Dear design office,

We import toys and sell them to supermarket chains, whose buyers reopen our price every spring. For next year's list we need a caged mini quadcopter drone with a camera, for flying indoors, from age 14. We expect to sell 200,000 a year. It is a cheap product, and cost comes before finish.

It has to fit our gift box, so at most 120 mm wide, 100 mm long and 40 mm high, and it should weigh no more than 55 g. The box will say 3.7 V, 15 W and six minutes of flight. It must lift at least 1.3 times its own weight, or it feels dull.

Beginners will fly it into walls, ceilings and furniture. No turning blade may touch a flat surface that the craft bumps into. It should fly on after a fall of 1 m onto a wooden floor.

It works with our 2.4 GHz handset and sends a 720p picture to a phone by Wi-Fi. It should hold its height when the stick is let go, and show from across the room which way it points. It is switched on and off with a thumb, on the craft itself.

We want to sell spare batteries. They must change by hand, without tools, and charge outside the craft from the Micro-USB lead in our kit. Propellers get lost or bent, so the owner must be able to change one with the small lever that we supply, without opening the body.

The maker is a toy moulding shop with its own toolroom. It will not build a mould with more than one side slide. Assembly is hand work at benches with screwdrivers and small presses, and nobody solders there. Boards come in ready populated.

Please tell us plainly where a target is in doubt.

Kind regards,
Purchasing

# The design

**What the craft has to lift, and for how long**

I budget 42 g. The parts as sized come to about 49 g with wires, so I use 49 g for every load. A lift of 1.3 times the weight is then 64 g, or 16 g a rotor. Six minutes at 15 W is 1.5 Wh, which is 405 mAh at 3.7 V. I take a 500 mAh cell of 17 x 50 x 7.5 mm and 12.6 g.

The worst load is the 1 m fall: 0.049 kg x 9.81 x 1 m = 0.48 J.

**Four small rotors with the battery between them**

One coaxial pair of 90 mm rotors would fit the 100 mm length and sweep 6,360 mm², against 4,070 mm² for four rotors of 36 mm. It would need less power, but also two nested shafts, gears and a tilting head. Four fixed rotors steer by speed alone, which suits hand assembly.

The rotors could stand on a 45 mm square with the battery under them. The 22.6 mm wide body would then cover about 13% of each disc. I set them 63 mm apart across the craft and 45 mm along it, and put the battery in a spine between them. That makes the body 106 mm wide, within the 120 mm allowed.

**Motor and propeller**

Each propeller is pressed straight onto the 0.8 mm shaft of a 7 x 16 mm coreless motor. Gears would add parts at every corner.

- Full speed: I estimate 18.4 g a rotor inside the cage at 40,000 rpm, so 4 x 18.4 / 49 = 1.5 times the weight. This takes 0.9 mN m, the motor's peak.
- Voltage at that speed: 1.82 V back-EMF (40,000 / 22,000), 1.15 V across motor, switch and leads (2.3 A x 0.5 ohm) and 0.57 V in the supply (9.5 A x 0.06 ohm). That is 3.54 V of the 3.7 V.
- Hover: 12.25 g a rotor needs 40,000 x √(12.25 / 18.4) = 32,600 rpm and 0.6 mN m, under the rated 0.7.

The motor's two bronze bushes carry the shaft. Its can is pressed into a cup of the frame, and a snap-on cap keeps it down. An arm and three stays carry each cup, whose foot is also a landing foot.

**A cage that still lets air through**

A separate duct round each rotor would repeat walls that one outer rim gives once. So one rim encloses all four, with a diagonal grid above and thin bars below. The grid's bars are about 1 mm wide and leave openings about 17.5 mm across. Bars at half that spacing would keep most fingers out, but would cover about 19% of the disc instead of 7%. For a lift margin of 1.5, and for room to draw a propeller out, I chose the wide grid, though it lets a finger through.

Blade tips pass about 1.7 mm under the bars and 1.3 mm from the nearest ribs of the rim.

**Two mouldings make the body**

At 200,000 a year all plastic pieces are injection moulded. The upper shell holds rim, roof and both grids in one piece of ABS, with walls of about 1 mm. Its nose openings need the one slide that the maker allows. ABS is stiff and takes glue, which the power key and the lens bezel need.

The lower frame is PP. It is lighter than ABS (0.90 against 1.05 g/cm³) and tougher, which suits the part that lands. It is also softer, and glue does not hold on it, so camera, video board and lamps are pressed into seats. Openings in the floor under the battery's guide rails let the mould form them without a slide.

**A battery that changes by hand**

A loose pouch on a flying lead would be lighter, but owners would pull on the lead and dent the cell. I put the cell in a PP cartridge, which costs about 3 g. It slides in from the tail with 0.2 mm a side, stops on a bulkhead and is held by a sprung latch. Two blades reach 4.6 mm past its front face into a socket. They are rated at 12 A, and full throttle takes about 10 A. Protection board, charger and Micro-USB socket sit in the cartridge, so it charges outside the craft.

**Boards, leads and senses**

The flight board, 19.6 x 56 x 0.8 mm, lies above the battery on the frame. It carries radio, gyro, motor switches and a barometer under foam, for holding height. A tactile switch sits under the key. Two 3 mm lamps mark the nose. They cannot be seen from behind, so a third in another colour, red, stands on the flight board beside the key. Its dome looks 0.7 mm out of a 3.8 mm window in the roof, wide enough for the shell to swing down over it. It ends lower than the roof's middle, so a ceiling does not touch it while the craft is level.

The leads of the four motors, the video board and the nose lamps end in six plugs. These parts are to be bought with leads and plugs fitted, so nothing is soldered at the bench. Motors have two poles, the video board three and the lamps four, so no plug fits another kind's socket. A motor's two leads, each 0.6 mm thick, are pressed into a 1.2 mm channel in the arm and climb a groove outside the spine. The controller holds each motor under 2.8 A, and its plug is rated at 3 A.

**Assembly and service**

Everything with a lead goes on the open frame: flight board with two screws, camera and video board, lamps, motors, caps, plugs. The craft is run in that state, and then the propellers go on. The shell, with its key, goes over the lens nose first. Its tail swings down through 12 degrees, and eight screws close it from below. The bezel is glued in only then, because its 6.6 mm bore would bind on the 6.2 mm lens barrel during the swing. A later motor change therefore starts with prising out the bezel. The battery cartridge goes in at the end. Its lid is welded on by ultrasound, so the maker needs a small welder, which is not among the tools you name. Can he get one? If not, the lid needs another fastening.

A propeller sits 3.2 mm deep on its shaft and has 4 mm above its hub. With its blades turned between the bars it can be levered off and drawn out end first through an opening.

**Check against the brief**

- Size: met. 106 x 89 x 34.4 mm, over the lamps.
- Mass, 55 g: met as drawn, at about 49 g by calculation. The stiffer stays and higher grid named below must keep within the 6 g left. My own 42 g is missed.
- 3.7 V: met, by a single lithium cell.
- 15 W: missed. Hover takes 4 x 1.55 A x 0.66 + 0.3 A = 4.4 A, or 16.3 W. I see no cheap cure: may the box state the measured power?
- Six minutes: in doubt. 0.5 Ah / 4.4 A = 6.8 min on a full discharge, but 6.1 min with a tenth of the charge left in the cell, and the stiffer stays and higher grid named below add weight. The time has to be worked out again with them, and the cell enlarged if it falls short; to be tested.
- Lift of 1.3: 1.5 estimated with the wide grid, and 1.45 once the cell is down to 3.5 V. That allows a weight of 49 x 1.45 / 1.3 = 54.7 g; to be tested before moulds are cut.
- Blades off flat surfaces: met in light bumps, since they turn inside rim, grid and feet. Hard bumps are to be tested, as the grid clears the blade tips by only 1.7 mm.
- Fall of 1 m: missed by calculation. I estimate 11 to 16 N/mm a foot, so the four would need 4 to 5 mm of spring to absorb 0.48 J. From a flat fall of about 5 cm on, a blade may graze the grid while the stays spring and the cups tilt. The stays must be stiffer and the grid higher; how much has to be worked out within the 5.6 mm of height left, and adds weight.
- Handset, 720p picture, height hold: provided for; to be tested.
- Thumb switch: met, by a 9 mm key in the roof over a 3 N switch.
- Heading: provided for; to be tested from across the room. The tail lamp's tip, at 33.9 mm, is 3.0 mm above the roof 11 mm behind it. As 3.0 / 11 = 0.27, it shows from behind down to about 15 degrees below level. From steeper below the roof hides it, and there the heading is in doubt. If the test fails there, a further lamp, low at the tail, has to be worked out before release.
- Battery by hand, charged outside: met. The latch should take about 4 N; to be tested.
- Propeller change: clearances allow it; to be tried, since bars cross right above the hub.
- One slide at most: met, with one at the upper shell's nose. No soldering at the bench: met as long as motors, lamps and video board come with leads and plugs fitted.
- Cost: not costed. Moulds, bought parts and bench time must be priced before release.

Three more weak spots. In a head-on bump the nose lamps touch first, since they stand 0.6 mm ahead of the lens bezel, and they pass the knock to their seats on the frame. Either the lamps must move back behind the bezel's face, or the seats must be worked out for that knock. Under a ceiling the tail lamp touches first when the craft flies about 2 to 14 degrees nose down, and its leads pass the knock to the flight board; to be tested. And a finger fits through the grid and can reach a turning blade. The age limit and soft PP blades reduce the risk but do not remove it, so this needs a safety assessment before moulds are cut. Box and manual must warn owners to keep fingers out of the grid while the blades turn; should the assessment ask for closer bars, lift, watts, flight time and propeller change have to be worked out again.

**Stays and grid**

The stiffer stays and the higher grid are not yet in the model that follows. They hold up its release, since they change the moulds. If the roof rises with the grid, the tail lamp must rise by as much, or the roof hides it.

design.py (build123d, millimetres) builds the pieces and their assembly, and ends with product, the parts list, where each made piece names the folder of its shop programs. Its other words: bodies: what moves as one, the first standing still; joins: how the copies of a body hold; joints: a tree, each at 0 in the pose drawn; after: joints that move first; flexible: thin and springy; stops: copies that meet at the end of a range; followers: pushed along until they touch; cables: drawn only; order: each copy with the way it comes from, and how far; show: about six seconds of the product at work; comes_out: pulls right out; limbs: a latch, tab or flap that bends as part of its piece; yearly: how many are made in a year; spec: the ratings, loads, sizes and flows of such a product; turn: leaves its place by turning; drives: what moves each axis; balances: it walks, flies, swims or balances. Part 1 of 2:

FILE: design.py
"""A caged mini quadcopter with a camera. The nose points to -y, its left side is +x."""

import math

from build123d import *


# Mouldings
WALL, PP_WALL, RIB = 0.92, 0.72, 1.1
ROOT_R = 0.55  # in the corners between walls
DRAFT, TUB_DRAFT, RIM_DRAFT, PIN_DRAFT, SHUT_OFF = 0.6, 0.53, 1, 0.8, 3  # degrees
FIT, LEAD_IN = 0.15, 0.5  # between mouldings that nest, and at the mouths of pockets
FOAM_R = 0.5  # the corners of die-cut pads
SIDES = (1, -1)
CORNERS = ((1, -1), (1, 1), (-1, 1), (-1, -1))  # front left, rear left, rear right, front right

# Body
WIDTH, LENGTH, CORNER_R = 106, 87, 19.5
RIM, RIM_Z, RIM_EDGE_R = 1.05, 25, 1
CROWN_RISE, CROWN_SPAN = 9.3, (109, 88)
CROWN_ACROSS, CROWN_ALONG = (0, 1.2, 1.1, 1.2, 0), (0, 1.4, 0.8, 1.4, 0)  # control heights, as shares of the rise
ROOF = 0.95
BELLY_Z, BELLY_RISE = 11.7, 3.3  # the underside is an arc from rim to rim
BASE_Z, TOP_Z = 11, 36  # between these the outline is drawn
SPINE_X, SPINE_Z, SEAM_Z, SEAM_GAP = 11.3, 32.6, 22.5, 0.1
FLARE_Y, FLARE_R = -34, 13  # the spine's walls spread toward the nose
RIM_RIB, SIDE_RIB_Y, TAIL_RIB_X = 0.9, 24, 12.4
SIDE_RIB, END_RIB, CORNER_RIB = 0.8, 0.5, 1.1  # how far they stand in from the rim

# Rotors
ROTOR_X, ROTOR_Y = 31.5, 22.5
BLADE_ANGLES = (45, 133, 28, 136)
HANDS = (-1, 1, -1, 1)  # 1 turns anticlockwise, seen from above

# Grids: two families of bars that cross over the rotors and midway between them
GRID_X, GRID_Y = 16.3, ROTOR_Y / 2
GRID_ANGLE = math.degrees(math.atan2(GRID_Y, GRID_X))
BAR, BAR_DEPTH, BAR_EDGE_R = 0.9, 1.05, 0.38
BAY_X, BAY_INSET, BAY_R, BAY_CORNER_R = 11.8, 1.9, 13, 20.5
RECESS_X, RECESS_INSET, RECESS = 10.6, 1.3, 0.5
GUSSET_R, CELL_R = 4, 0.5

# Posts, and the screws for plastics that close the body
SCREW_D, SCREW_L, SCREW_HEAD = 1.2, 5, (2.3, 1)
PILOT_D, PILOT_DEPTH, CLEAR_D, WELL_D = 1, 4.9, 1.5, 2.8
POST_D, BOSS_D = 3, 4.3
POSTS = ((13.1, SEAM_Z), (49.5, 18))  # x, and the height at which shell and frame meet
SCREW_LAND = 1.3  # between a screw's head and its post

# Power key
KEY_Y, KEY_D, KEY_SLIT, KEY_PROUD = 19.5, 9, 0.4, 0.25
KEY_NECK, KEY_NECK_Y = 2.2, 13
KEY_SEAT, KEY_SEAT_Y, KEY_SEAT_Z, KEY_PEG = (5, 4), 7.5, 32.4, (2.4, 1.2)  # its leaf is fixed under the roof
KEY_ROOT_Y = KEY_SEAT_Y + KEY_SEAT[1] / 2
KEY_LEAF, KEY_STEM_D, KEY_GAP = 1.1, 1.6, 0.3  # the stem stands clear of the switch

# Nose
NOSE_Y = -LENGTH / 2
LENS_Z, LENS_D = 20, 6.2
COLLAR_D, COLLAR_PROUD = (12, 13.2), 0.6
BROW_LENGTH, BROW_RISE = 7.5, 2.3
BEZEL_D, BEZEL_H, BEZEL_SINK = 10.5, 1.3, 0.4
SPIGOT_D, SPIGOT_L, NOSE_PLAY = 8.5, 2, 0.2  # lens and lamps stand on the frame, and have play in the shell
LAMP_X, LAMP_Z, LAMP_D, LAMP_PROUD = 10.3, 17.2, 3, 2.1
LED_BODY, LED_FLANGE, LED_LEADS, LED_LEAD_L = 4.16, (3.8, 1), 2.5, 4  # T-1 package
LAMP_Y = NOSE_Y - LAMP_PROUD + LED_BODY + LED_FLANGE[1]  # the back of its flange

# Lower frame
TUB_WALL, TUB_END_LEAN = PP_WALL, 5  # at its top edge; its tail ends lean, in degrees, so that the shell can swing past
RING, RING_H, KEEL, KEEL_R = 0.75, 2, 0.2, 0.6
NOSE_FLOOR = 0.75  # ahead of the bulkhead
GUARD, GUARD_H, STAY, STAY_H = 0.9, 1.9, 1.1, 2.5  # the guard bars, and those of them that carry a motor
ARM_W, ARM_H, ARM_FLOOR = 3.0, 3, 1.2
CUP_D, CUP_H, CUP_FLOOR, FOOT_R, CUP_WAIST_Z = 9.2, 17.3, 0.9, 2.6, 13.4
RAMP_W, RAMP_R, RAMP_H = 2.6, 5.3, 3
FLOOR_VENT_W, FLOOR_VENTS = 13.6, ((-33.2, -24.8), (-19.4, -12.4), (-10.2, 10.2), (12.4, 23.5))  # from y to y
NOSE_VENT, NOSE_VENT_AT = (5.6, 2.6), (8.6, -37.8)  # air for the video board
GATE_ROOM = 0.3  # the frame stops short of the nose, which keeps its gate's stub off the rim
LUG, LUG_Y, LUG_Z = (15, 7.8, 3.2), -3.6, 10  # reach, length, height

# Motor cap
CAP_D, CAP_Z, CAP_TOP_Z, CAP_HOLE_D, CAP_EDGE_R = 9.4, 17.4, 19.5, 5.2, 1.0
LOOP_W, LOOP_WINDOW, LOOP_Z, LOOP_BAR, LOOP_LEAN = 5, 3, 12, 1.2, 3

# Motor: coreless, 7 x 16, with a 0.8 shaft
MOTOR_D, MOTOR_L, MOTOR_TOP_Z, SHAFT_D, SHAFT_OUT = 7, 16, 18.6, 0.8, 4.5
MOTOR_PRESS, CRUSH_RIB = 0.1, 0.25  # the slit cup grips the can at its foot, and three straight ribs up to its mouth; the cap keeps it down
CUP_BAND, CUP_RELIEF = 2.5, 0.2  # above the band that grips, the bore is relieved between the ribs

# Propeller: 25 mm of pitch. At 40000 rpm it takes 0.9 mN m and lifts 20.4 g in free air, 18.4 g between grid and arms
PROP_D, PROP_Z, HUB_D, HUB_H, HUB_EDGE_R = 36, 19.9, 4.2, 5, 0.4
PROP_BORE = 0.78  # a press fit on the 0.8 shaft, off a core pin ground to 0.005
PROP_BORE_DEPTH = MOTOR_TOP_Z + SHAFT_OUT - PROP_Z  # it seats on the shaft's end, and lifts off it under the grid
BLADE = ((0.5, 4.4, 38, 1.0), (4, 6.0, 31, 0.95), (8, 7.8, 24, 0.9), (13, 8.4, 17, 0.85), (18.5, 8.2, 12, 0.8))  # radius, width, pitch angle, thickness
BLADE_PLAN = ((1, 1.7), (4, 2.3), (8, 3.2), (13, 3.7), (18.2, 3.5))  # radius, half chord
BLADE_Z, BLADE_CAMBER, BLADE_EDGE, TIP_R = 2.5, 0.35, 0.45, 2.3

# Battery cartridge; its origin is the middle of its front lower edge
PACK_W, PACK_H, PACK_L, HEAD_L, HEAD_DROP = 19, 11.2, 57.4, 6.5, 2.4
PACK_Y, PACK_Z, PACK_PLAY, LATCH_PLAY, PACK_WALL, PACK_NOSE = -20.5, 12.8, 0.2, 0.25, 0.76, 1
PACK_RIM = PACK_H - PACK_WALL
WELD_TONGUE, WELD_SHEAR = (0.7, 0.8), 0.2  # the lid's tongue, and what of it melts against the case's wall
VENT, VENT_PITCH, VENT_ROWS, VENT_Y = (1.3, 2.6), (4.8, 5.4), 7, 2.9
LID_SLOT, LID_SLOT_PITCH, LID_SLOT_OFFSET = (2.4, 9), 4, 7.4  # a row of four on each side of a top pad
LATCH_W, LATCH_ROOT, LATCH_END, LATCH_SLIT = 9.4, 42.5, 56.5, 0.7
LATCH_T, LATCH_ANCHOR = (1.9, 0.85, 0.35), 4.5  # its height at root, pad and end, so that it lifts clear of the cell, and the bar that it springs from
BARB_Y, BARB_L, BARB_W, BARB_H, PAD_L, PAD_H = 49.9, 2.6, 5, 0.85, 3.6, 2.3
CELL, CELL_Y, CELL_Z, CELL_RAIL_X = (17, 50, 7.5), 7.9, 2.26, 6  # a 751750 pouch: 500 mAh at 290 Wh/l, 12.6 g at 2 g/cm3
CELL_RAIL_L, TOP_PAD_Y = 9, [CELL_Y + k * CELL[1] / 4 for k in (1, 3)]
CELL_PAD, PAD_ROOM = (14, 5, 1), 0.7  # foam, squeezed by 30% at both ends of the cell and over it
GUARD_BOARD, GUARD_BOARD_Y, GUARD_BOARD_Z = (17, 5.5, 0.8), 0.85, 4.85  # the cell's protection and charging board
USB, USB_BORE = (7.5, 5, 2.45), (6.9, 1.85)  # USB 2.0 Micro-B receptacle, for the charging lead
USB_SILL = GUARD_BOARD_Z - USB[2] - FIT
PACK_SOCKET, SOCKET_SINK = (8.4, 5.5, 4.5), 0.15

# Battery connector: two blades under the flight board, each gripped from both sides by a terminal in the pack
BLADE_X, BLADE_T, BLADE_H, BLADE_IN, BLADE_GRIP = 2, 0.5, 2.6, 4.6, 0.12
BLADE_PLAY, TERMINAL_ROOM = 0.1, 2.6  # a blade's play to each side in its slot, and the width in which its terminal springs
BLADE_AT = GUARD_BOARD_Z + GUARD_BOARD[2] + PACK_SOCKET[2] / 2  # its height in the cartridge
HEADER, HEADER_GAP, TAIL_Y, TAIL_W = (7.4, 3.8, 6.6), 0.3, -23, 1.6
TAIL_SLOT = (BLADE_T + 0.4, TAIL_W + 0.6)  # in the board

# Battery tunnel
TUNNEL_X, TUNNEL_Z = PACK_W / 2 + PACK_PLAY, PACK_Z + PACK_H + PACK_PLAY
RAIL_X, WINDOW_X, RAILS, RAIL_RAMP = 8.3, 10.55, ((-11.5, -2), (17.5, 28)), (1.5, 0.6)  # over the battery and under the flight board
ROOF_RAIL_Y, GUIDE_Y, BULKHEAD = 27, 34, 1
BULKHEAD_Y = PACK_Y - BULKHEAD / 2 - 0.02
MOUTH_Y = PACK_Y + LATCH_END - PAD_L - 0.5  # where the floor begins

# Flight board
BOARD, BOARD_Y, BOARD_Z = (19.6, 56, 0.8), -2.5, 25.4
BOARD_SCREW = (7, -22.4)
HOLD_DOWN, HOLD_DOWN_AT = (1.4, 1.25), (9, 23.5)  # the shell keeps the board's tail on its rails
PITCH, SOCKET_BACK, SOCKET_FRONT, SOCKET_H, PLUG_H, PLUG_GRIP = 1.2, 2, 2.5, 1.4, 1.55, 0.02  # Molex Pico-EZmate 78171 and 78172
MOTOR_SOCKET_X, LAMP_SOCKET_X, NOSE_SOCKET_X, NOSE_SOCKET_Y = 6.6, 1, -6.2, -27.6
MOTOR_POLES, NOSE_POLES, LAMP_POLES = 2, 3, 4  # each kind of lead has its own count, so that no plug fits another kind's socket
SWITCH, SWITCH_H, SWITCH_TRAVEL = (4.2, 2.8, 1.4), 1.9, 0.25  # C&K KMR231
BAROMETER, BAROMETER_AT, FOAM = (2.5, 2, 0.95), (-6.9, 20.5), (4, 4, 2.5)  # Bosch BMP280
ANTENNA_AT = (-2.7, 16.7)
TAIL_LAMP, TAIL_WINDOW_D, LED_HOLE_D = (7.7, 18.8, 28.7), 3.8, 0.8  # where its flange lies; the shell swings down over it
BOARD_TOP = BOARD_Z + BOARD[2]

# Camera and its video board
CAMERA, CAMERA_Y, BARREL_L, CRADLE_Z = (8, 3, 8), -40.3, 3.9, 21
VIDEO, VIDEO_Y, VIDEO_Z, VIDEO_SLOT_Z = (18, 0.8, 14), -34.5, 13, 20
FLEX, FLEX_OFF, FLEX_Z = (5, 0.2), 0.6, 17.4  # the camera's flat cable, its socket's slot ahead of the video board, and where it leaves the camera
VIDEO_PADS_AT, VIDEO_ANTENNA_X = (5.3, 20), 5.2  # x and z of the middle one of its three leads, and where its antenna starts
SEAT_PRESS, SADDLE_Z, SADDLE_LIP = 0.08, 18.6, 0.4  # camera, video board and lamps are pressed into their seats

# Wires
WIRE_D, THIN_WIRE_D = 0.6, 0.5  # AWG 28 for the motors, AWG 30 for the rest
CHANNEL_W = 2 * WIRE_D  # a motor's two leads are pressed in side by side
RISER_X, RISER_Y, RISER_Z = 11.1, 14.5, 15.6  # they climb in a groove on the outside of the spine's wall
TONGUE, TONGUE_X = (1.05, 1.8), 12.15
ARM_ANGLE = math.degrees(math.atan2(ROTOR_Y - GRID_Y, ROTOR_X - POSTS[0][0]))
ARM_L = math.hypot(ROTOR_Y - GRID_Y, ROTOR_X - POSTS[0][0])


def drafted(sketch, z0, z1, angle=DRAFT):
    """The sketch, true to size at z0, drawn to z1. It narrows on the way by the angle, or widens if that is negative."""
    solids = []
    for face in sketch.faces():
        prism = Solid.extrude(face.moved(Location((0, 0, z0))), (0, 0, z1 - z0))
        walls = [f for f in prism.faces() if abs(f.normal_at().Z) < 0.5]
        solids.append(prism.draft(walls, Plane((0, 0, z0), z_dir=(0, 0, z1 - z0)), angle) if angle else prism)
    return Part(solids)


def discs(d, *centres):
    with BuildSketch() as sketch:
        with Locations(*centres or [(0, 0)]):
            Circle(d / 2)
    return sketch.sketch


def pads(size, *centres, r=0):
    with BuildSketch() as sketch:
        with Locations(*centres or [(0, 0)]):
            RectangleRounded(*size, r) if r else Rectangle(*size)
    return sketch.sketch


def pocket(sketch, z0, z1):
    """A drafted pocket from its floor at z0 to its chamfered mouth at z1."""
    return drafted(sketch, z0, z1, -DRAFT) + drafted(sketch, z1 - LEAD_IN, z1, -35)


def ribbed_pocket(size, centre, z0, z1):
    """A pocket for a part of this size, with six straight crush ribs that grip it."""
    (w, deep), (x, y) = size, centre
    tight = pads((w - SEAT_PRESS, deep - SEAT_PRESS), centre)
    ribs = pads((w + 2, CRUSH_RIB), centre) + pads((CRUSH_RIB, deep + 2), *[(x + side * (w / 2 - 0.5), y) for side in SIDES])
    with BuildPart() as room:
        add(pocket(pads((w + FIT, deep + FIT), centre), z0, z1))
        add(drafted(ribs, z1 - LEAD_IN, z0, -DRAFT), mode=Mode.SUBTRACT)
        add([drafted(tight, z0, z1, 0), drafted(tight, z1 - 2 * LEAD_IN - 0.2, z1 - LEAD_IN + 0.1, -15)])
    return room.part


def profile(x0, x1, *corners):
    """A prism across the craft, from its outline in y and z."""
    with BuildPart() as prism:
        with BuildSketch(Plane.YZ.offset(x0)):
            Polygon(*corners, align=None)
        extrude(amount=x1 - x0, dir=(1, 0, 0))
    return prism.part


def fourfold(x, y):
    return [(sx * x, sy * y) for sx, sy in CORNERS]


def twofold(x, y):
    return [(side * x, y) for side in SIDES]


def plan(inset=0, nose=0):
    """The body's outline, set in all round and by so much more at the nose."""
    return pads((WIDTH - 2 * inset, LENGTH - 2 * inset - nose), (0, nose / 2), r=CORNER_R - inset)


def frame_plan(inset=0):
    """The lower frame's outline, which nests in the rim."""
    return plan(inset + RIM + FIT, GATE_ROOM)


def crown(drop=0):
    """All that lies under the pillow-shaped top, lowered by drop."""
    net = [[((i / 4 - 0.5) * CROWN_SPAN[0], (j / 4 - 0.5) * CROWN_SPAN[1], RIM_Z - drop + CROWN_RISE * a * b) for j, b in enumerate(CROWN_ALONG)] for i, a in enumerate(CROWN_ACROSS)]
    return Solid.extrude(Face.make_bezier_surface(net), (0, 0, -30))


def belly(rise=0):
    """All that lies under the arc of the underside, raised by rise."""
    radius = (WIDTH / 2) ** 2 / (2 * BELLY_RISE)
    with BuildPart() as below:
        with BuildSketch(Plane.XZ):
            Rectangle(2 * WIDTH, 2 * TOP_Z)
            with Locations((0, BELLY_Z + rise + radius)):
                Circle(radius, mode=Mode.SUBTRACT)
        extrude(amount=LENGTH, both=True)
    return below.part


def belly_z(x):
    return BELLY_Z + BELLY_RISE * (2 * x / WIDTH) ** 2


def bay(x, inset, corner=BAY_CORNER_R):
    """The left bay, from x beside the spine to inset inside the outline."""
    with BuildSketch() as sketch:
        with Locations((x, 0)):
            Rectangle(WIDTH / 2 - inset - x, LENGTH - 2 * inset, align=(Align.MIN, Align.CENTER))
        fillet(sketch.vertices().group_by(Axis.X)[-1], corner - inset)
        fillet(sketch.vertices().group_by(Axis.X)[0], BAY_R + BAY_X - x)
    return sketch.sketch


def lattice(width):
    """The six diagonal bars of the left bay."""
    with BuildSketch() as sketch:
        with Locations(*[(ROTOR_X, k * ROTOR_Y) for k in (-1, 0, 1)]):
            for side in SIDES:
                Rectangle(56, width, rotation=side * GRID_ANGLE)
    return sketch.sketch


def sharp_corners(face):
    """The vertices at which a face's outline breaks."""
    found = []
    for vertex in face.vertices():
        a, b = (edge % end for edge in face.edges() for end in (0, 1) if (edge @ end - Vector(vertex)).length < 1e-4)
        if abs(a.dot(b)) < 0.999:
            found.append(vertex)
    return found


def cells():
    """The openings of the left grid. The small corners over the posts stay shut as gussets."""
    with BuildSketch() as sketch:
        add(bay(BAY_X, BAY_INSET))
        add(lattice(BAR), mode=Mode.SUBTRACT)
    openings = []
    for face in (f for f in sketch.faces() if f.area > 20):
        face = face.fillet_2d(GUSSET_R, [v for v in face.vertices() if abs(v.X - ROTOR_X) > GRID_X + 2 and abs(abs(v.Y) - GRID_Y) < 4])
        openings.append(face.fillet_2d(CELL_R, sharp_corners(face)))
    return Sketch(openings)


def spine(inset=0):
    """The outline of the spine's walls, which runs out past nose and tail."""
    x, y, run = SPINE_X - inset, FLARE_Y - inset * math.tan(math.pi / 8), 14
    with BuildSketch() as sketch:
        Polygon((x, LENGTH / 2 + run), (-x, LENGTH / 2 + run), (-x, y), (-x - run, y - run), (x + run, y - run), (x, y), align=None)
        fillet(sketch.vertices().group_by(Axis.Y)[1], FLARE_R + inset)
    return sketch.sketch


def along_y(d, y0, y1, x, z, draft=0):
    """A round pin or hole that lies fore and aft."""
    plane = Plane((x, y0, z), z_dir=(0, y1 - y0, 0))
    end = d / 2 - abs(y1 - y0) * math.tan(math.radians(draft))
    return Solid.make_cone(d / 2, end, abs(y1 - y0), plane) if draft else Solid.make_cylinder(d / 2, abs(y1 - y0), plane)


def on_side(side, shape):
    """A feature of the left side, or its twin on the right."""
    return shape if side > 0 else shape.mirror(Plane.YZ)


def block(x, y, z):
    """A box between pairs of coordinates."""
    x, y, z = sorted(x), sorted(y), sorted(z)
    return Solid.make_box(x[1] - x[0], y[1] - y[0], z[1] - z[0], Plane((x[0], y[0], z[0])))


def turned(*outline):
    """A part of revolution about z, from its half section."""
    with BuildPart() as part:
        with BuildSketch(Plane.XZ):
            Polygon(*outline, align=None)
        revolve(axis=Axis.Z)
    return part.part


def ring(outer, inner, z0, z1):
    return turned((inner / 2, z0), (outer / 2, z0), (outer / 2, z1), (inner / 2, z1))


def arm_frames():
    """At each rotor, on the floor, with x along the arm toward the spine."""
    turn = {(1, 1): 180 + ARM_ANGLE, (1, -1): 180 - ARM_ANGLE, (-1, -1): ARM_ANGLE, (-1, 1): -ARM_ANGLE}
    return [Location((sx * ROTOR_X, sy * ROTOR_Y, 0), turn[sx, sy]) for sx, sy in CORNERS]


def board_screws():
    return twofold(*BOARD_SCREW)


def grid():
    """The left grid: a plate that follows the crown a step lower, with its openings and rounded bars."""
    with BuildPart() as plate:
        extrude(bay(RECESS_X - WALL, 0.75 * WALL, CORNER_R), amount=TOP_Z)
        add(crown(RECESS), mode=Mode.INTERSECT)
        add(crown(RECESS + BAR_DEPTH), mode=Mode.SUBTRACT)
        add(drafted(cells(), SEAM_Z, TOP_Z), mode=Mode.SUBTRACT)
        top = plate.faces().filter_by(GeomType.BEZIER).sort_by(Axis.Z)[-1]
        fillet([edge for wire in top.inner_wires() for edge in wire.edges()], BAR_EDGE_R)
    return plate.part


def shell_room(inset=RIM, drop=ROOF):
    """The hollow of the upper shell."""
    return drafted(plan(inset), BASE_Z, TOP_Z, RIM_DRAFT) & crown(drop)


def tail_notch():
    """The opening for the battery's head"""
    return drafted(pads((2 * TUNNEL_X, 8), (0, LENGTH / 2)), TUNNEL_Z, BASE_Z - 1, -SHUT_OFF)


def nose_holes():
    """The bezel's seat and bore, and the holes for the lamps."""
    face, inside = NOSE_Y - COLLAR_PROUD, NOSE_Y + 2
    return [along_y(BEZEL_D + 0.4, face - 1, face + BEZEL_SINK, 0, LENS_Z), along_y(SPIGOT_D + 0.1, face, inside, 0, LENS_Z),
            *[along_y(LAMP_D + 2 * NOSE_PLAY, face, inside, side * LAMP_X, LAMP_Z) for side in SIDES]]


def key_outline(gap=0):
    """The power key's disc and neck, or with gap their opening in the roof."""
    with BuildSketch() as sketch:
        with Locations((0, KEY_Y)):
            Circle(KEY_D / 2 + gap)
        with Locations((0, KEY_NECK_Y - gap / 4)):
            Rectangle(KEY_NECK + 2 * gap, KEY_D / 2, align=(Align.CENTER, Align.MIN))
    return sketch.sketch


def rim_ribs():
    """The ribs that stiffen the rim, and bear on the frame's ring and corner stays when the craft lands."""
    with BuildSketch() as straight:
        add(pads((2 * SIDE_RIB, RIM_RIB), *fourfold(WIDTH / 2 - RIM, SIDE_RIB_Y)))
        add(pads((RIM_RIB, 2 * END_RIB), *fourfold(ROTOR_X, LENGTH / 2 - RIM)))
        add(pads((RIB, 2 * CORNER_RIB), *twofold(TAIL_RIB_X, LENGTH / 2 - RIM)))
    with BuildSketch() as corners:
        for sx, sy in CORNERS:
            with Locations(Location((sx * (WIDTH / 2 - CORNER_R), sy * (LENGTH / 2 - CORNER_R), 0), sy * (90 - sx * (90 - GRID_ANGLE)))):
                with Locations((CORNER_R - RIM, 0)):
                    Rectangle(2 * CORNER_RIB, RIM_RIB)
    return [drafted(ribs.sketch, BELLY_Z + high, TOP_Z, -DRAFT) - belly(high + SEAM_GAP) for ribs, high in ((straight, RING_H), (corners, STAY_H))]


def shell_insides():
    """What hangs from the roof of the upper shell."""
    outer_x, outer_z = POSTS[1]
    wall_x, tail = WIDTH / 2 - RIM + 0.15, LENGTH / 2 - RIM / 2
    with BuildPart() as inside:
        # Screw posts; a web ties the outer ones to the rim
        for x, z in POSTS:
            add(drafted(discs(POST_D, *fourfold(x, GRID_Y)), z, TOP_Z, -DRAFT))
        add(drafted(pads((wall_x - outer_x, RIB), *fourfold((wall_x + outer_x) / 2, GRID_Y)), outer_z, TOP_Z, -DRAFT))
        add(rim_ribs())
        # Beside each inner post a tongue shuts the groove in which a motor's leads climb
        add(drafted(pads(TONGUE, *fourfold(TONGUE_X, RISER_Y + 0.3)), RISER_Z + 2, TOP_Z, -TUB_DRAFT))
        # A rail that guides the battery from the tail to those of the frame, and stops over the two boards
        add(drafted(pads((RIB, tail - ROOF_RAIL_Y), (0, (tail + ROOF_RAIL_Y) / 2)), TUNNEL_Z, TOP_Z, -DRAFT))
        add(drafted(pads(HOLD_DOWN, *twofold(*HOLD_DOWN_AT)), BOARD_TOP, TOP_Z, -DRAFT))
        add(drafted(pads((WALL, 3), *twofold(VIDEO[0] / 2 - WALL, VIDEO_Y)), VIDEO_Z + VIDEO[2] + 2 * FIT, TOP_Z, 0))
        # Seat and peg for the key's leaf
        add(drafted(pads(KEY_SEAT, (0, KEY_SEAT_Y), r=0.5), KEY_SEAT_Z, TOP_Z, -DRAFT))
        add(drafted(pads(KEY_PEG, (0, KEY_SEAT_Y), r=0.3), KEY_SEAT_Z, KEY_SEAT_Z - KEY_LEAF - 0.3, 0))
        add(shell_room(RIM - 0.3, RECESS + 0.25), mode=Mode.INTERSECT)
    return inside.part


def make_upper_shell():
    face_y = NOSE_Y - COLLAR_PROUD
    with BuildPart() as shell:
        # Rim and crown
        add(drafted(plan(), BASE_Z, TOP_Z, RIM_DRAFT))
        add(crown(), mode=Mode.INTERSECT)
        fillet(shell.faces().filter_by(GeomType.BEZIER)[0].edges(), RIM_EDGE_R)
        # The camera's collar, and the brow that runs from it into the crown
        add(Solid.make_cone(COLLAR_D[0] / 2, COLLAR_D[1] / 2, COLLAR_PROUD + 0.3, Plane((0, face_y, LENS_Z), z_dir=(0, 1, 0))))
        with BuildSketch(Plane.XZ.offset(-NOSE_Y - 0.3)) as brow:
            with Locations((0, LENS_Z)):
                Circle(COLLAR_D[1] / 2)
        extrude(amount=math.hypot(BROW_LENGTH, BROW_RISE), dir=(0, BROW_LENGTH, BROW_RISE))
        add(shell_room(), mode=Mode.SUBTRACT)
        add(belly(), mode=Mode.SUBTRACT)
        # The two grids lie in shallow recesses
        recess, bars = drafted(bay(RECESS_X, RECESS_INSET), SEAM_Z, TOP_Z, 0), grid()
        add([on_side(side, recess) for side in SIDES], mode=Mode.SUBTRACT)
        add([on_side(side, bars) for side in SIDES])
        add(shell_insides())
        # Openings and pilot holes
        add(drafted(key_outline(KEY_SLIT), RIM_Z + 5, TOP_Z, 0), mode=Mode.SUBTRACT)
        add(drafted(discs(TAIL_WINDOW_D, TAIL_LAMP[:2]), RIM_Z + 5, TOP_Z, 0), mode=Mode.SUBTRACT)
        add(tail_notch(), mode=Mode.SUBTRACT)
        add(nose_holes(), mode=Mode.SUBTRACT)
        for x, z in POSTS:
            add(drafted(discs(PILOT_D, *fourfold(x, GRID_Y)), z, z + PILOT_DEPTH, PIN_DRAFT), mode=Mode.SUBTRACT)
    return shell.part


def make_power_key():
    """Drawn where it lies in the roof. It swings on a leaf whose end sits on a peg of the shell."""
    under = KEY_SEAT_Z - KEY_LEAF
    with BuildPart() as key:
        add(drafted(key_outline(), under, TOP_Z))
        add(crown(), mode=Mode.INTERSECT)
        add(drafted(discs(KEY_D - 0.4, (0, KEY_Y)), KEY_SEAT_Z, TOP_Z) & crown(-KEY_PROUD) - crown(RECESS))
        add(drafted(discs(KEY_D - 2 * WALL, (0, KEY_Y)), under, TOP_Z) & crown(ROOF - KEY_PROUD), mode=Mode.SUBTRACT)
        # Stem and leaf
        add(drafted(discs(KEY_STEM_D, (0, KEY_Y)), BOARD_TOP + SWITCH_H + KEY_GAP, TOP_Z, -DRAFT) & crown(RECESS))
        with BuildSketch(Plane.XY.offset(under)):
            with Locations((0, KEY_SEAT_Y)):
                RectangleRounded(*KEY_SEAT, 0.5)
                Rectangle(KEY_NECK - 0.2, KEY_NECK_Y - KEY_SEAT_Y + 0.5, align=(Align.CENTER, Align.MIN))
                RectangleRounded(KEY_PEG[0] + 0.1, KEY_PEG[1] + 0.1, 0.3, mode=Mode.SUBTRACT)
        extrude(amount=KEY_LEAF)
    return key.part


def tub():
    """The spine's floor and walls, with rounded keel edges."""
    with BuildPart() as body:
        add(drafted(spine(), SPINE_Z, BASE_Z - 1, -TUB_DRAFT))
        add(belly(), mode=Mode.SUBTRACT)
        keel = body.faces().sort_by(SortBy.AREA)[-1]
        fillet(keel.edges().filter_by(lambda e: abs(e.center().X) > SPINE_X - 1), KEEL_R)
    return body.part


def tub_room():
    """The spine's hollow, rounded where floor, walls and bulkhead meet. The bulkhead stops the battery, and carries the board's two posts"""
    with BuildPart() as room:
        add(drafted(spine(TUB_WALL), SPINE_Z, BASE_Z - 1, TUB_DRAFT))
        add(belly(NOSE_FLOOR), mode=Mode.SUBTRACT)
        add(belly(WALL) & block((-WIDTH, WIDTH), (BULKHEAD_Y, LENGTH), (0, TOP_Z)), mode=Mode.SUBTRACT)
        add(drafted(pads((2 * SPINE_X, BULKHEAD), (0, BULKHEAD_Y)), BOARD_Z, BASE_Z, -DRAFT), mode=Mode.SUBTRACT)
        add(drafted(discs(POST_D, *board_screws()), BOARD_Z, BASE_Z, -DRAFT), mode=Mode.SUBTRACT)
        fillet(room.edges().filter_by(lambda e: abs(e.center().Y - BULKHEAD_Y) < BULKHEAD and BELLY_Z + 2 * WALL < e.center().Z < BOARD_Z - 1), ROOT_R)
        fillet(room.edges().filter_by(lambda e: e.center().Z < BELLY_Z + 2 * WALL and abs(e.center().Y) < LENGTH / 2), ROOT_R - 0.05)
    return room.part


def cup():
    """A motor's cup, which is also a foot, with the two ramps that catch its cap."""
    lean, r = math.tan(math.radians(DRAFT)), CUP_D / 2
    with BuildPart() as body:
        with BuildSketch(Plane.XZ) as section:
            Polygon((0, 0), (r - CUP_WAIST_Z * lean, 0), (r, CUP_WAIST_Z), (r - (CUP_H - CUP_WAIST_Z) * math.tan(math.radians(RIM_DRAFT)), CUP_H), (0, CUP_H), align=None)
            fillet(section.vertices().group_by(Axis.Y)[0].sort_by(Axis.X)[-1], FOOT_R)
        revolve(axis=Axis.Z)
        with BuildPart() as ramps:
            with BuildSketch(Plane.XZ):
                Polygon((0, CUP_WAIST_Z), (RAMP_R, CUP_WAIST_Z), (RAMP_R - 0.02, CUP_WAIST_Z + 0.5), (r - 0.2, CUP_WAIST_Z + RAMP_H + 0.6), (0, CUP_WAIST_Z + RAMP_H + 0.6), align=None)
            revolve(axis=Axis.Z)
            add(drafted(pads((RAMP_W, 2 * CUP_D)), CUP_WAIST_Z, CUP_H), mode=Mode.INTERSECT)
    return body.part


def cup_room():
    """The motor's seat, the well under its end cap, and the slot in which its leads rise"""
    seat, top, bore, lean = MOTOR_TOP_Z - MOTOR_L, CUP_H - LEAD_IN, (MOTOR_D - MOTOR_PRESS) / 2, math.tan(math.radians(PIN_DRAFT))
    band, mouth = seat + CUP_BAND, bore + CUP_RELIEF + (top - seat) * lean
    with BuildPart() as room:
        with BuildSketch(Plane.XZ) as section:
            Polygon((0, CUP_FLOOR), (3, CUP_FLOOR), (3.05, seat), (bore, seat), (bore + CUP_BAND * lean, band), (bore + CUP_RELIEF + (CUP_BAND + 1) * lean, band + 1), (mouth, top), (mouth + 0.05, CUP_H), (0, CUP_H), align=None)
            fillet(section.vertices().group_by(Axis.Y)[0].sort_by(Axis.X)[-1], 1.5)
        revolve(axis=Axis.Z)
        with BuildPart(mode=Mode.SUBTRACT):
            add(turned((bore + 0.01, seat), (CUP_D / 2, seat), (CUP_D / 2, top), (mouth + 0.05, top), (bore + 0.01, top - 2 * LEAD_IN)))
            with BuildSketch(mode=Mode.PRIVATE) as ribs:
                with PolarLocations(CUP_D / 2, 3, start_angle=60):
                    Rectangle(CUP_D / 2, CRUSH_RIB)
            add(drafted(ribs.sketch, CUP_H, seat, -DRAFT), mode=Mode.INTERSECT)
        add(drafted(pads((CUP_D / 2 + 0.1, CHANNEL_W), (CUP_D / 4 + 0.05, 0)), CUP_FLOOR + 0.02, CUP_H, -DRAFT))
    return room.part


def between(sketch, low, high):
    """The sketch as a rib that follows the underside, from low to high above it."""
    return drafted(sketch, BASE_Z - 1, SEAM_Z, 0) & belly(high) - belly(low)


def arms(width, start, end):
    with BuildSketch() as sketch:
        with Locations(*arm_frames()):
            with Locations((start, 0)):
                Rectangle(end - start, width, align=(Align.MIN, Align.CENTER))
    return sketch.sketch


def within_bay(sketch):
    """Bars of the left bay, ended in the spine's wall, the ring and the screw bosses."""
    with BuildSketch() as ended:
        add(sketch)
        add(pads((WIDTH, LENGTH), (SPINE_X - WALL / 2 + WIDTH / 2, 0)), mode=Mode.INTERSECT)
        add(spine(WALL / 2), mode=Mode.SUBTRACT)
        add(frame_plan(RING / 2), mode=Mode.INTERSECT)
        for x, _ in POSTS:
            add(pads((5.4, 9), *[(x + math.copysign(1.5, x - ROTOR_X), side * GRID_Y) for side in SIDES]), mode=Mode.SUBTRACT)
    return ended.sketch


def guard_bars():
    """The cross between the two rotors of the left bay."""
    with BuildSketch() as sketch:
        with Locations((ROTOR_X, 0)):
            for side in SIDES:
                Rectangle(ARM_L * 2, GUARD, rotation=side * GRID_ANGLE)
        fillet(sketch.vertices().filter_by(lambda v: math.hypot(v.X - ROTOR_X, v.Y) < 2 * GUARD), CELL_R)
    return within_bay(sketch.sketch)


def stays():
    """Besides its arm, three bars carry each cup of the left bay: to the spine, to the outer boss and to the corner."""
    with BuildSketch() as sketch:
        for side in SIDES:
            with Locations((ROTOR_X, side * ROTOR_Y)):
                Rectangle(56, STAY, rotation=-side * GRID_ANGLE)
            with Locations(Location((ROTOR_X, side * ROTOR_Y, 0), side * GRID_ANGLE)):
                Rectangle(28, STAY, align=(Align.MIN, Align.CENTER))
    return within_bay(sketch.sketch)


def rail_plan(inset=0):
    with BuildSketch() as sketch:
        for y0, y1 in RAILS:
            add(pads((SPINE_X - inset - RAIL_X, y1 - y0), *twofold((SPINE_X - inset + RAIL_X) / 2, (y0 + y1) / 2)))
    return sketch.sketch


def rail_windows():
    """The floor is open under each rail, for the steel that forms its underside"""
    return drafted(rail_plan(), TUNNEL_Z, LUG_Z - 1, -SHUT_OFF) & drafted(spine(SPINE_X - WINDOW_X), TUNNEL_Z, LUG_Z - 1, -TUB_DRAFT)


def post_cores():
    return drafted(discs(POST_D - 2 * PP_WALL, *board_screws()), BOARD_Z - PILOT_DEPTH - WALL, BASE_Z, -PIN_DRAFT)


def bulkhead_notch():
    with BuildPart() as notch:
        add(drafted(pads((PACK_SOCKET[0] + 4 * FIT, 6 * BULKHEAD), (0, PACK_Y)), PACK_Z + USB_SILL, BOARD_Z, -DRAFT))
        fillet(notch.edges().group_by(Axis.Z)[0].filter_by(Axis.Y), ROOT_R)
    return notch.part


def tunnel_fittings():
    """What guides the battery and carries the flight board"""
    floor, inside = BELLY_Z + WALL / 2 + 0.1, SPINE_X - TUB_WALL / 2
    run, rise = RAIL_RAMP
    with BuildPart() as fittings:
        # Rails, each with a ramp at its tail end
        add(drafted(rail_plan(TUB_WALL / 2), floor, BOARD_Z, 0))
        add([profile(-WINDOW_X, WINDOW_X, (y - run, TUNNEL_Z), (y, TUNNEL_Z), (y, TUNNEL_Z + rise)) for _, y in RAILS], mode=Mode.SUBTRACT)
        # Side guides: a pair of pins, and the backs of the grooves for the motors' leads
        add(drafted(discs(1.5, *twofold(TUNNEL_X + 0.85, GUIDE_Y)), SEAM_Z, floor, -DRAFT))
        face = TUNNEL_X + 0.1
        add(drafted(pads((inside - face, CHANNEL_W + 2 * PP_WALL), *fourfold((inside + face) / 2, RISER_Y), r=0.45), BOARD_Z, floor, -DRAFT))
    return fittings.part


def nose_fittings():
    """The camera's cradle, the video board's slots and the lamps' saddles, all filled from above"""
    floor, (w, deep, h), (flange_d, flange_t) = BELLY_Z + NOSE_FLOOR / 2 + 0.2, CAMERA, LED_FLANGE
    middle, slot = (0, CAMERA_Y + deep / 2), (VIDEO[0] + FIT, VIDEO[1] + FIT)
    with BuildPart() as cradle:
        add(drafted(pads((w + FIT + 1.9, deep + 2), middle), CRADLE_Z, floor, -DRAFT))
        add(drafted(pads((LENS_D + 0.4, 3 * deep), middle), floor, CRADLE_Z, -DRAFT), mode=Mode.SUBTRACT)
        add(ribbed_pocket((w, deep), middle, LENS_Z - h / 2, CRADLE_Z), mode=Mode.SUBTRACT)
    with BuildPart() as slots:
        with BuildSketch(mode=Mode.PRIVATE) as posts:
            add(pads((2, slot[1] + 1.8), *twofold(slot[0] / 2 - 0.1, VIDEO_Y)))
            add(pads((4, 0.9), *twofold(slot[0] / 2 + 2, VIDEO_Y + slot[1] / 2 + 0.45)))
            add(spine(TUB_WALL / 2), mode=Mode.INTERSECT)
        add(drafted(posts.sketch, VIDEO_SLOT_Z, floor, -DRAFT))
        add(ribbed_pocket(VIDEO[:2], (0, VIDEO_Y), VIDEO_Z, VIDEO_SLOT_Z), mode=Mode.SUBTRACT)
    with BuildPart() as saddles:
        # A lamp's flange is pressed into a slot, whose walls are notched for its body in front and its leads behind
        y, grip = LAMP_Y - flange_t / 2, (flange_d - SEAT_PRESS, flange_t - SEAT_PRESS)
        places = twofold(LAMP_X, y)
        add(drafted(pads((flange_d + 2 * PP_WALL, SADDLE_LIP + flange_t + PP_WALL), *twofold(LAMP_X, y + (PP_WALL - SADDLE_LIP) / 2)), SADDLE_Z, floor, -DRAFT))
        add([along_y(grip[0], y + grip[1] / 2, y - grip[1] / 2, x, LAMP_Z) for x, _ in places], mode=Mode.SUBTRACT)
        add(drafted(pads(grip, *places), LAMP_Z, SADDLE_Z, 0), mode=Mode.SUBTRACT)
        add([along_y(LAMP_D + 0.1, y, y - 2 * flange_t, x, LAMP_Z) for x, _ in places], mode=Mode.SUBTRACT)
        add(drafted(pads((LAMP_D + 0.1, 4 * flange_t), *places), LAMP_Z, SADDLE_Z, -DRAFT), mode=Mode.SUBTRACT)
        add(drafted(pads((LAMP_D + 0.1, 2 * flange_t), *twofold(LAMP_X, y + flange_t)), LAMP_Z - 0.4, LAMP_Z, 0), mode=Mode.SUBTRACT)
        add(drafted(pads(grip, *places), SADDLE_Z - LEAD_IN, SADDLE_Z, -15), mode=Mode.SUBTRACT)
    return [cradle.part, slots.part, saddles.part]


def make_lower_frame():
    outline = drafted(frame_plan(), BASE_Z, TOP_Z, RIM_DRAFT)
    tail, ring_top, floor_top = LENGTH / 2 - RIM - FIT, BELLY_Z + RING_H + FIT, BELLY_Z + WALL
    with BuildPart() as frame:
        # The spine's tub, and a lug on each side of it
        add(tub())
        with BuildPart(mode=Mode.PRIVATE) as lug:
            add(drafted(pads((LUG[0] - SPINE_X + 1.2, LUG[1]), ((LUG[0] + SPINE_X) / 2 - 0.6, LUG_Y), r=0.6), LUG_Z, LUG_Z + LUG[2], 0))
            fillet(lug.edges().group_by(Axis.Z)[0], 0.4)
        add([on_side(side, lug.part) for side in SIDES])
        add(tub_room(), mode=Mode.SUBTRACT)
        hollow = (SPINE_X + 0.15, LUG[0] - PP_WALL)
        add(drafted(pads((hollow[1] - hollow[0], LUG[1] - 2 * PP_WALL), *twofold(sum(hollow) / 2, LUG_Y)), LUG_Z, LUG_Z + LUG[2] - PP_WALL, 0), mode=Mode.SUBTRACT)
        # A shallow keel stiffens the bars that cross under the battery
        add(between(pads((FLOOR_VENT_W - 0.4, MOUTH_Y - PACK_Y + 2), (0, (MOUTH_Y + PACK_Y) / 2)), -KEEL, WALL / 2))
        # The ring that nests in the rim, the guard bars, the stays and the arms
        add(between(plan() - frame_plan(RING), 0, RING_H))
        for bars in (between(guard_bars(), 0, GUARD_H), between(stays(), 0, STAY_H)):
            add([on_side(side, bars) for side in SIDES])
        add(between(arms(ARM_W, 3.8, ARM_L), 0, ARM_H))
        # Screw bosses
        for x, z in POSTS:
            add(drafted(discs(BOSS_D, *fourfold(x, GRID_Y)), z, BASE_Z, -RIM_DRAFT) - belly())
        add(outline, mode=Mode.INTERSECT)
        for x, z in POSTS:
            add(drafted(discs(WELL_D, *fourfold(x, GRID_Y)), z - SCREW_LAND, BASE_Z, -RIM_DRAFT), mode=Mode.SUBTRACT)
            add(drafted(discs(CLEAR_D, *fourfold(x, GRID_Y)), z, z - SCREW_LAND, -DRAFT), mode=Mode.SUBTRACT)
        # The spine's walls end close under the grids
        add(crown(RECESS + BAR_DEPTH + SEAM_GAP), mode=Mode.INTERSECT)
        lean = (TOP_Z - ring_top) * math.tan(math.radians(TUB_END_LEAN))
        add(profile(-TAIL_RIB_X, TAIL_RIB_X, (tail - 0.2, ring_top), (LENGTH, ring_top), (LENGTH, TOP_Z), (tail - 0.2 - lean, TOP_Z)), mode=Mode.SUBTRACT)
        # Battery tunnel: fittings, the bulkhead's notch for the sockets, cored posts, chamfered mouth, latch window and vents
        add(tunnel_fittings())
        add(bulkhead_notch(), mode=Mode.SUBTRACT)
        add(drafted(discs(PILOT_D, *board_screws()), BOARD_Z, BOARD_Z - PILOT_DEPTH, PIN_DRAFT), mode=Mode.SUBTRACT)
        add([rail_windows(), post_cores()], mode=Mode.SUBTRACT)
        add(profile(-TUNNEL_X, TUNNEL_X, (MOUTH_Y, BASE_Z), (LENGTH, BASE_Z), (LENGTH, SEAM_Z), (MOUTH_Y - 1, SEAM_Z), (MOUTH_Y - 1, floor_top + 0.25), (MOUTH_Y, floor_top - 0.4)), mode=Mode.SUBTRACT)
        add(drafted(pads((BARB_W + 1, 4), (0, PACK_Y + BARB_Y + LATCH_PLAY - 2)), BASE_Z, PACK_Z, 0), mode=Mode.SUBTRACT)
        for y0, y1 in FLOOR_VENTS:
            add(drafted(pads((FLOOR_VENT_W, y1 - y0), (0, (y0 + y1) / 2), r=1.2), BASE_Z, PACK_Z + 0.2, 0), mode=Mode.SUBTRACT)
        add(drafted(pads(NOSE_VENT, *twofold(*NOSE_VENT_AT), r=0.8), BASE_Z, PACK_Z + 0.2, 0), mode=Mode.SUBTRACT)
        add(nose_fittings())
        # Motor cups, and the way of the leads: up a slot, along the arm's channel, up the wall's groove and in over the flight board
        foot, room = cup(), cup_room()
        add([Pos(*centre) * foot for centre in fourfold(ROTOR_X, ROTOR_Y)])
        add([place * room for place in arm_frames()], mode=Mode.SUBTRACT)
        add(between(arms(CHANNEL_W, 4, ARM_L - BOSS_D / 2 - 0.4), ARM_FLOOR, 2 * ARM_H), mode=Mode.SUBTRACT)
        add(drafted(pads((1, CHANNEL_W), *fourfold(RISER_X - WIRE_D / 2 + 0.5, RISER_Y)), RISER_Z - WIRE_D, SPINE_Z, -DRAFT), mode=Mode.SUBTRACT)
        add(drafted(pads((2, CHANNEL_W + 0.3), *fourfold(SPINE_X - TUB_WALL / 2, RISER_Y)), BOARD_Z, SPINE_Z, -DRAFT), mode=Mode.SUBTRACT)
    return frame.part


def loop_radius(z):
    """The inside of the cap's loops, which lean out toward their ends."""
    return CAP_D / 2 + (CAP_Z - z) * math.tan(math.radians(LOOP_LEAN))


def make_motor_cap():
    """Drawn at its height over the floor, about the motor's axis."""
    r, bore = CAP_D / 2, MOTOR_D / 2 + 0.08
    with BuildPart() as cap:
        with BuildSketch(Plane.XZ) as section:
            Polygon((CAP_HOLE_D / 2, MOTOR_TOP_Z), (bore, MOTOR_TOP_Z), (bore, CAP_Z + 0.25), (bore + 0.25, CAP_Z), (r, CAP_Z), (r - 0.03, CAP_TOP_Z), (CAP_HOLE_D / 2, CAP_TOP_Z), align=None)
            fillet(section.vertices().group_by(Axis.Y)[-1].sort_by(Axis.X)[-1], CAP_EDGE_R)
        revolve(axis=Axis.Z)
        # Two loops, each a pair of legs and a bar that snaps under a ramp of the cup
        with BuildPart() as loops:
            with BuildSketch(Plane.XZ):
                Polygon((r - 0.5, CAP_Z), (r, CAP_Z), (loop_radius(LOOP_Z), LOOP_Z), (loop_radius(LOOP_Z) + WALL, LOOP_Z), (r + WALL, CAP_Z - 0.4), (r - 0.5, MOTOR_TOP_Z + 0.3), align=None)
            revolve(axis=Axis.Z)
            add(drafted(pads((LOOP_W, 2 * CAP_D)), LOOP_Z, CAP_TOP_Z), mode=Mode.INTERSECT)
            add(drafted(pads((LOOP_WINDOW, 2 * CAP_D)), LOOP_Z + LOOP_BAR, CAP_TOP_Z, -DRAFT), mode=Mode.SUBTRACT)
    return cap.part


def blade_line(station, lift):
    """Three points across a blade at one station, from trailing to leading edge: its mean line, or with lift +-1 its back or face."""
    radius, width, angle, thickness = station
    rise = width / 2 * math.tan(math.radians(angle))
    edge, middle = lift * BLADE_EDGE / 2, lift * thickness / 2
    return [(-width / 2, BLADE_Z - rise - BLADE_CAMBER / 2 + edge), (0, BLADE_Z + BLADE_CAMBER / 2 + middle), (width / 2, BLADE_Z + rise - BLADE_CAMBER / 2 + edge)]


def make_propeller_ccw():
    with BuildPart() as blade:
        for station in BLADE:
            back, face = blade_line(station, 1), blade_line(station, -1)
            with BuildSketch(Plane.YZ.offset(station[0])):
                with BuildLine():
                    ThreePointArc(*back)
                    Line(back[2], face[2])
                    ThreePointArc(*face[::-1])
                    Line(face[0], back[0])
                make_face()
        loft()
        with BuildSketch() as outline:
            with BuildLine():
                for side in SIDES:
                    Spline(*[(radius, side * half) for radius, half in BLADE_PLAN])
                for radius, half in (BLADE_PLAN[0], BLADE_PLAN[-1]):
                    Line((radius, -half), (radius, half))
            make_face()
            Circle(PROP_D / 2, mode=Mode.INTERSECT)
            fillet(outline.vertices().filter_by(lambda v: v.X > PROP_D / 4 and abs(v.Y) > 1), TIP_R)
        extrude(amount=HUB_H, mode=Mode.INTERSECT)
    with BuildPart() as propeller:
        add(drafted(discs(HUB_D), 0, HUB_H))
        fillet(propeller.edges().group_by(Axis.Z)[-1], HUB_EDGE_R)
        with PolarLocations(0, 2):
            add(blade.part)
        with BuildSketch(Plane.XZ):
            Polygon((0, 0), (PROP_BORE / 2 + 0.3, 0), (PROP_BORE / 2, 0.3), (PROP_BORE / 2, PROP_BORE_DEPTH), (0, PROP_BORE_DEPTH), align=None)
        revolve(axis=Axis.Z, mode=Mode.SUBTRACT)
    return propeller.part


def make_propeller_cw():
    with BuildPart() as propeller:
        add(make_propeller_ccw())
        mirror(about=Plane.XZ, mode=Mode.REPLACE)
    return propeller.part


def make_lens_bezel():
    """Its axis is z, and it seats on z = 0."""
    r, bore, top = BEZEL_D / 2, LENS_D / 2 + NOSE_PLAY, BEZEL_H
    with BuildPart() as bezel:
        with BuildSketch(Plane.XZ) as section:
            Polygon((bore, -SPIGOT_L + 0.3), (bore + 0.2, -SPIGOT_L), (SPIGOT_D / 2 - 0.3, -SPIGOT_L), (SPIGOT_D / 2 - 0.03, -SPIGOT_L + 0.5), (SPIGOT_D / 2, 0), (r, 0), (r - 0.02, top), (r - 1.1, top), (r - 1.3, top - 0.4), (bore, top - 0.5), align=None)
            fillet(section.vertices().group_by(Axis.Y)[-1], 0.4)
        revolve(axis=Axis.Z)
    return bezel.part


def pack_plan(inset=0):
    length = PACK_L + HEAD_L
    return pads((PACK_W - 2 * inset, length - 2 * inset), (0, length / 2), r=1.3 - inset)


def pack_room(inset=PACK_WALL):
    """The hollow of the battery case, which is deeper in the head."""
    room = drafted(pack_plan(inset), PACK_RIM, inset - HEAD_DROP)
    nose = PACK_NOSE + 0.1
    return room - profile(-PACK_W, PACK_W, (-1, -HEAD_DROP), (PACK_L + inset, -HEAD_DROP), (PACK_L + inset, inset), (nose + inset / 2, inset), (-1, 1 + nose + 1.5 * inset))


def pack_window():
    """The notch in the case's front for the charging socket and the battery connector"""
    usb = drafted(pads((USB[0] + 2 * FIT, 2)), USB_SILL, PACK_H, -SHUT_OFF)
    return usb + drafted(pads((PACK_SOCKET[0] + 2 * FIT, 2)), GUARD_BOARD_Z + GUARD_BOARD[2] - FIT, PACK_H, -SHUT_OFF)

def make_battery_case():
    side, floor, (root_t, pad_t, end_t) = PACK_W / 2 - PACK_WALL / 2, PACK_WALL / 2, LATCH_T
    wall_y, pad_y = CELL_Y - PAD_ROOM - PACK_WALL, LATCH_END - PAD_L
    with BuildPart() as case:
        add(drafted(pack_plan(), PACK_RIM, -HEAD_DROP))
        add(profile(-PACK_W, PACK_W, (-1, -2 * HEAD_DROP), (PACK_L, -2 * HEAD_DROP), (PACK_L, 0), (PACK_NOSE + 0.1, 0), (-1, PACK_NOSE + 1.1)), mode=Mode.SUBTRACT)
        add(pack_room(), mode=Mode.SUBTRACT)
        # Rails carry the cell under its two top pads, clear of the latch
        add(drafted(pads((PACK_WALL, CELL_RAIL_L), *[centre for y in TOP_PAD_Y for centre in twofold(CELL_RAIL_X, y)]), CELL_Z, floor, 0))
        # A cross wall takes the cell's front pad and stops the board, which lies on two ribs behind the front wall
        add(drafted(pads((2 * side, PACK_WALL), (0, wall_y + PACK_WALL / 2)), CELL_Z + CELL_PAD[1] + 0.6, floor, -DRAFT))
        add([profile(x - PACK_WALL / 2, x + PACK_WALL / 2, (floor, GUARD_BOARD_Z), (floor, PACK_NOSE + floor), (PACK_NOSE + floor, floor), (wall_y + floor, floor), (wall_y + floor, GUARD_BOARD_Z)) for x, _ in twofold(CELL_RAIL_X, 0)])
        add(pack_window(), mode=Mode.SUBTRACT)
        # Staggered vents, in rows of four and three
        vents = [(k * VENT_PITCH[0] / 2, VENT_Y + row * VENT_PITCH[1]) for row in range(VENT_ROWS) for k in range(row % 2 - 3, 4, 2)]
        add(drafted(pads(VENT, *vents, r=0.5), 0, PACK_WALL, 0), mode=Mode.SUBTRACT)
        # The latch: a tapered tab on a cross bar, with a barb and a ribbed pad that the head guards
        add(block((-side, side), (LATCH_ROOT - LATCH_ANCHOR, LATCH_ROOT), (floor, root_t)))
        add(block((-LATCH_W / 2 - LATCH_SLIT, LATCH_W / 2 + LATCH_SLIT), (LATCH_ROOT, PACK_L), (0, PACK_WALL)), mode=Mode.SUBTRACT)
        add(profile(-LATCH_W / 2, LATCH_W / 2, (LATCH_ROOT, 0), (LATCH_END, 0), (LATCH_END, end_t), (pad_y, pad_t), (LATCH_ROOT, root_t)))
        add(profile(-BARB_W / 2, BARB_W / 2, (BARB_Y - BARB_L, 0), (BARB_Y - 0.4, -BARB_H), (BARB_Y, -BARB_H), (BARB_Y, 0)))
        add(drafted(pads((LATCH_W, PAD_L), (0, pad_y + PAD_L / 2)), 0, 0.3 - PAD_H, SHUT_OFF))
        add(drafted(pads((LATCH_W - 0.6, 0.75), *[(0, pad_y + PAD_L / 2 + k * 1.25) for k in (-1, 0, 1)]), 0.3 - PAD_H, -PAD_H, 15))
        add(drafted(pads((LATCH_W - 2, PAD_L - 2), (0, pad_y + PAD_L / 2)), pad_t, 0.3 - PAD_H + PACK_WALL, SHUT_OFF), mode=Mode.SUBTRACT)
    return case.part


def make_battery_lid():
    (tongue_t, tongue_h), back = WELD_TONGUE, CELL_Y + CELL[1] + PAD_ROOM
    low, board_top, brace = CELL_Z + 1, GUARD_BOARD_Z + GUARD_BOARD[2], PACK_L + HEAD_L - PACK_WALL - tongue_t - back - 0.3
    with BuildPart() as lid:
        add(drafted(pack_plan(), PACK_RIM, PACK_H))
        chamfer(lid.edges().group_by(Axis.Z)[-1], 0.45)
        # Slots lighten the face that lies inside the craft, and let the cell's heat out
        with BuildSketch(mode=Mode.PRIVATE) as slots:
            with Locations(*[(0, y) for y in TOP_PAD_Y]):
                with GridLocations(LID_SLOT_PITCH, 2 * LID_SLOT_OFFSET, 4, 2):
                    RectangleRounded(*LID_SLOT, 0.8)
        add(drafted(slots.sketch, PACK_RIM, PACK_H, -DRAFT), mode=Mode.SUBTRACT)
        # The tongue of the shear joint, which the horn drives down inside the case's wall
        with BuildPart():
            add(drafted(pack_plan(PACK_WALL - WELD_SHEAR), PACK_RIM, PACK_RIM - tongue_h))
            chamfer(faces().sort_by(Axis.Z)[0].edges(), WELD_SHEAR + 0.1)
            add(drafted(pads((PACK_W - 2 * (PACK_WALL + tongue_t), PACK_L + HEAD_L - 2 * (PACK_WALL + tongue_t)), (0, (PACK_L + HEAD_L) / 2), r=0.4), PACK_RIM, PACK_RIM - tongue_h, 0), mode=Mode.SUBTRACT)
            add(drafted(pads((PACK_SOCKET[0] + 4 * FIT, 4)), PACK_RIM, PACK_RIM - tongue_h, 0), mode=Mode.SUBTRACT)
        # Two fingers keep the board on its ribs, and a braced wall takes the cell's rear pad
        add(drafted(pads((2, PACK_WALL), *twofold(CELL_RAIL_X, GUARD_BOARD_Y + 1.9)), board_top + 0.05, PACK_RIM, -DRAFT))
        add(profile(-CELL_PAD[0] / 2, CELL_PAD[0] / 2, (back - 0.05, PACK_RIM), (back + 0.03, low + LEAD_IN), (back + 0.35, low), (back + 0.8, low), (back + 0.9, PACK_RIM)))
        with BuildPart():
            add(drafted(pads((PACK_WALL, brace), *twofold(CELL_PAD[0] / 4, back + brace / 2 + 0.5)), low, PACK_RIM, -DRAFT))
            add(profile(-PACK_W, PACK_W, (back, PACK_RIM), (back, low), (back + 0.7, low), (back + brace, PACK_RIM)), mode=Mode.INTERSECT)
    return lid.part


def make_cell_pad():
    with BuildPart() as pad:
        extrude(pads(CELL_PAD[:2], r=FOAM_R), amount=CELL_PAD[2])
    return pad.part


def socket_places():
    """On the flight board, with y the way that the leads leave: four motors in the order of the rotors, the pair of lamps, the video board."""
    motors = [Location((sx * MOTOR_SOCKET_X, sy * RISER_Y, 0), -90 * sx) for sx, sy in CORNERS]
    return motors + [Location((x, NOSE_SOCKET_Y, 0), 180) for x in (LAMP_SOCKET_X, NOSE_SOCKET_X)]


def poles(count):
    return [(k - (count - 1) / 2) * PITCH for k in range(count)]


def board_outline():
    return pads(BOARD[:2], (0, BOARD_Y), r=1)


def make_flight_board():
    with BuildPart() as board:
        extrude(board_outline(), amount=BOARD[2])
        with BuildSketch():
            with Locations(*board_screws()):
                Circle(CLEAR_D / 2)
            with Locations(*twofold(BLADE_X, TAIL_Y)):
                SlotOverall(*TAIL_SLOT[::-1], rotation=90)
            with Locations(*[(TAIL_LAMP[0], TAIL_LAMP[1] + side * LED_LEADS / 2) for side in SIDES]):
                Circle(LED_HOLE_D / 2)
        extrude(amount=BOARD[2], mode=Mode.SUBTRACT)
    return board.part


def make_barometer_foam():
    with BuildPart() as foam:
        extrude(pads(FOAM[:2], r=FOAM_R), amount=FOAM[2])
    return foam.part


# Bought parts

# The motor's origin is the middle of its can's top face; its inside is that of its kind
CAN_WALL, TUBE_D, TUBE_BORE, TUBE_L, BUSH_L = 0.3, 2.2, 1.6, 11.5, 1.3
MAGNET_D, WINDING_D, WINDING_BORE, WINDING_L = 4.9, 6.15, 5.15, 12.8
COMMUTATOR_D, END_CAP_Z, END_CAP_SINK, BRUSH_D, BRUSH_Z = 1.5, -14.7, 0.7, 0.2, -13.8


def make_motor_can():
    r = MOTOR_D / 2
    return turned((TUBE_BORE / 2, 0), (r - 0.3, 0), (r, -0.3), (r, -MOTOR_L), (r - CAN_WALL, -MOTOR_L), (r - CAN_WALL, -0.4), (TUBE_D / 2, -0.4), (TUBE_D / 2, -TUBE_L), (TUBE_BORE / 2, -TUBE_L))


def make_motor_magnet():
    return ring(MAGNET_D, TUBE_D, -TUBE_L + 0.2, -1.5)


def make_motor_bush():
    return ring(TUBE_BORE, SHAFT_D + 0.03, -BUSH_L, 0)


def make_motor_end_cap():
    with BuildPart() as cap:
        add(ring(MOTOR_D - 2 * CAN_WALL, 0, -MOTOR_L + END_CAP_SINK, END_CAP_Z))
        with BuildSketch(Plane.XY.offset(END_CAP_Z)):
            with Locations(*[(side * 2.3, side * (COMMUTATOR_D + BRUSH_D) / 2) for side in SIDES]):
                Rectangle(0.6, 0.6)
        extrude(amount=BRUSH_Z - END_CAP_Z + 0.3)
    return cap.part


def make_motor_brush():
    with BuildPart() as brush:
        with BuildSketch(Plane.YZ.offset(-0.6)):
            with Locations(((COMMUTATOR_D + BRUSH_D) / 2, BRUSH_Z)):
                Circle(BRUSH_D / 2)
        extrude(amount=2.6)
    return brush.part


def make_motor_shaft():
    r = SHAFT_D / 2
    return turned((0, END_CAP_Z + 0.05), (r, END_CAP_Z + 0.05), (r, SHAFT_OUT - 0.15), (r - 0.15, SHAFT_OUT), (0, SHAFT_OUT))


def make_motor_winding():
    return ring(WINDING_D, WINDING_BORE, -WINDING_L, -1)


def make_motor_commutator():
    r, top = SHAFT_D / 2, -TUBE_L - 0.05
    return turned((r, top), (COMMUTATOR_D / 2, top), (COMMUTATOR_D / 2, -WINDING_L + 0.8), (WINDING_BORE / 2, -WINDING_L + 0.8), (WINDING_BORE / 2, -WINDING_L), (COMMUTATOR_D / 2, -WINDING_L), (COMMUTATOR_D / 2, END_CAP_Z + 0.3), (r, END_CAP_Z + 0.3))
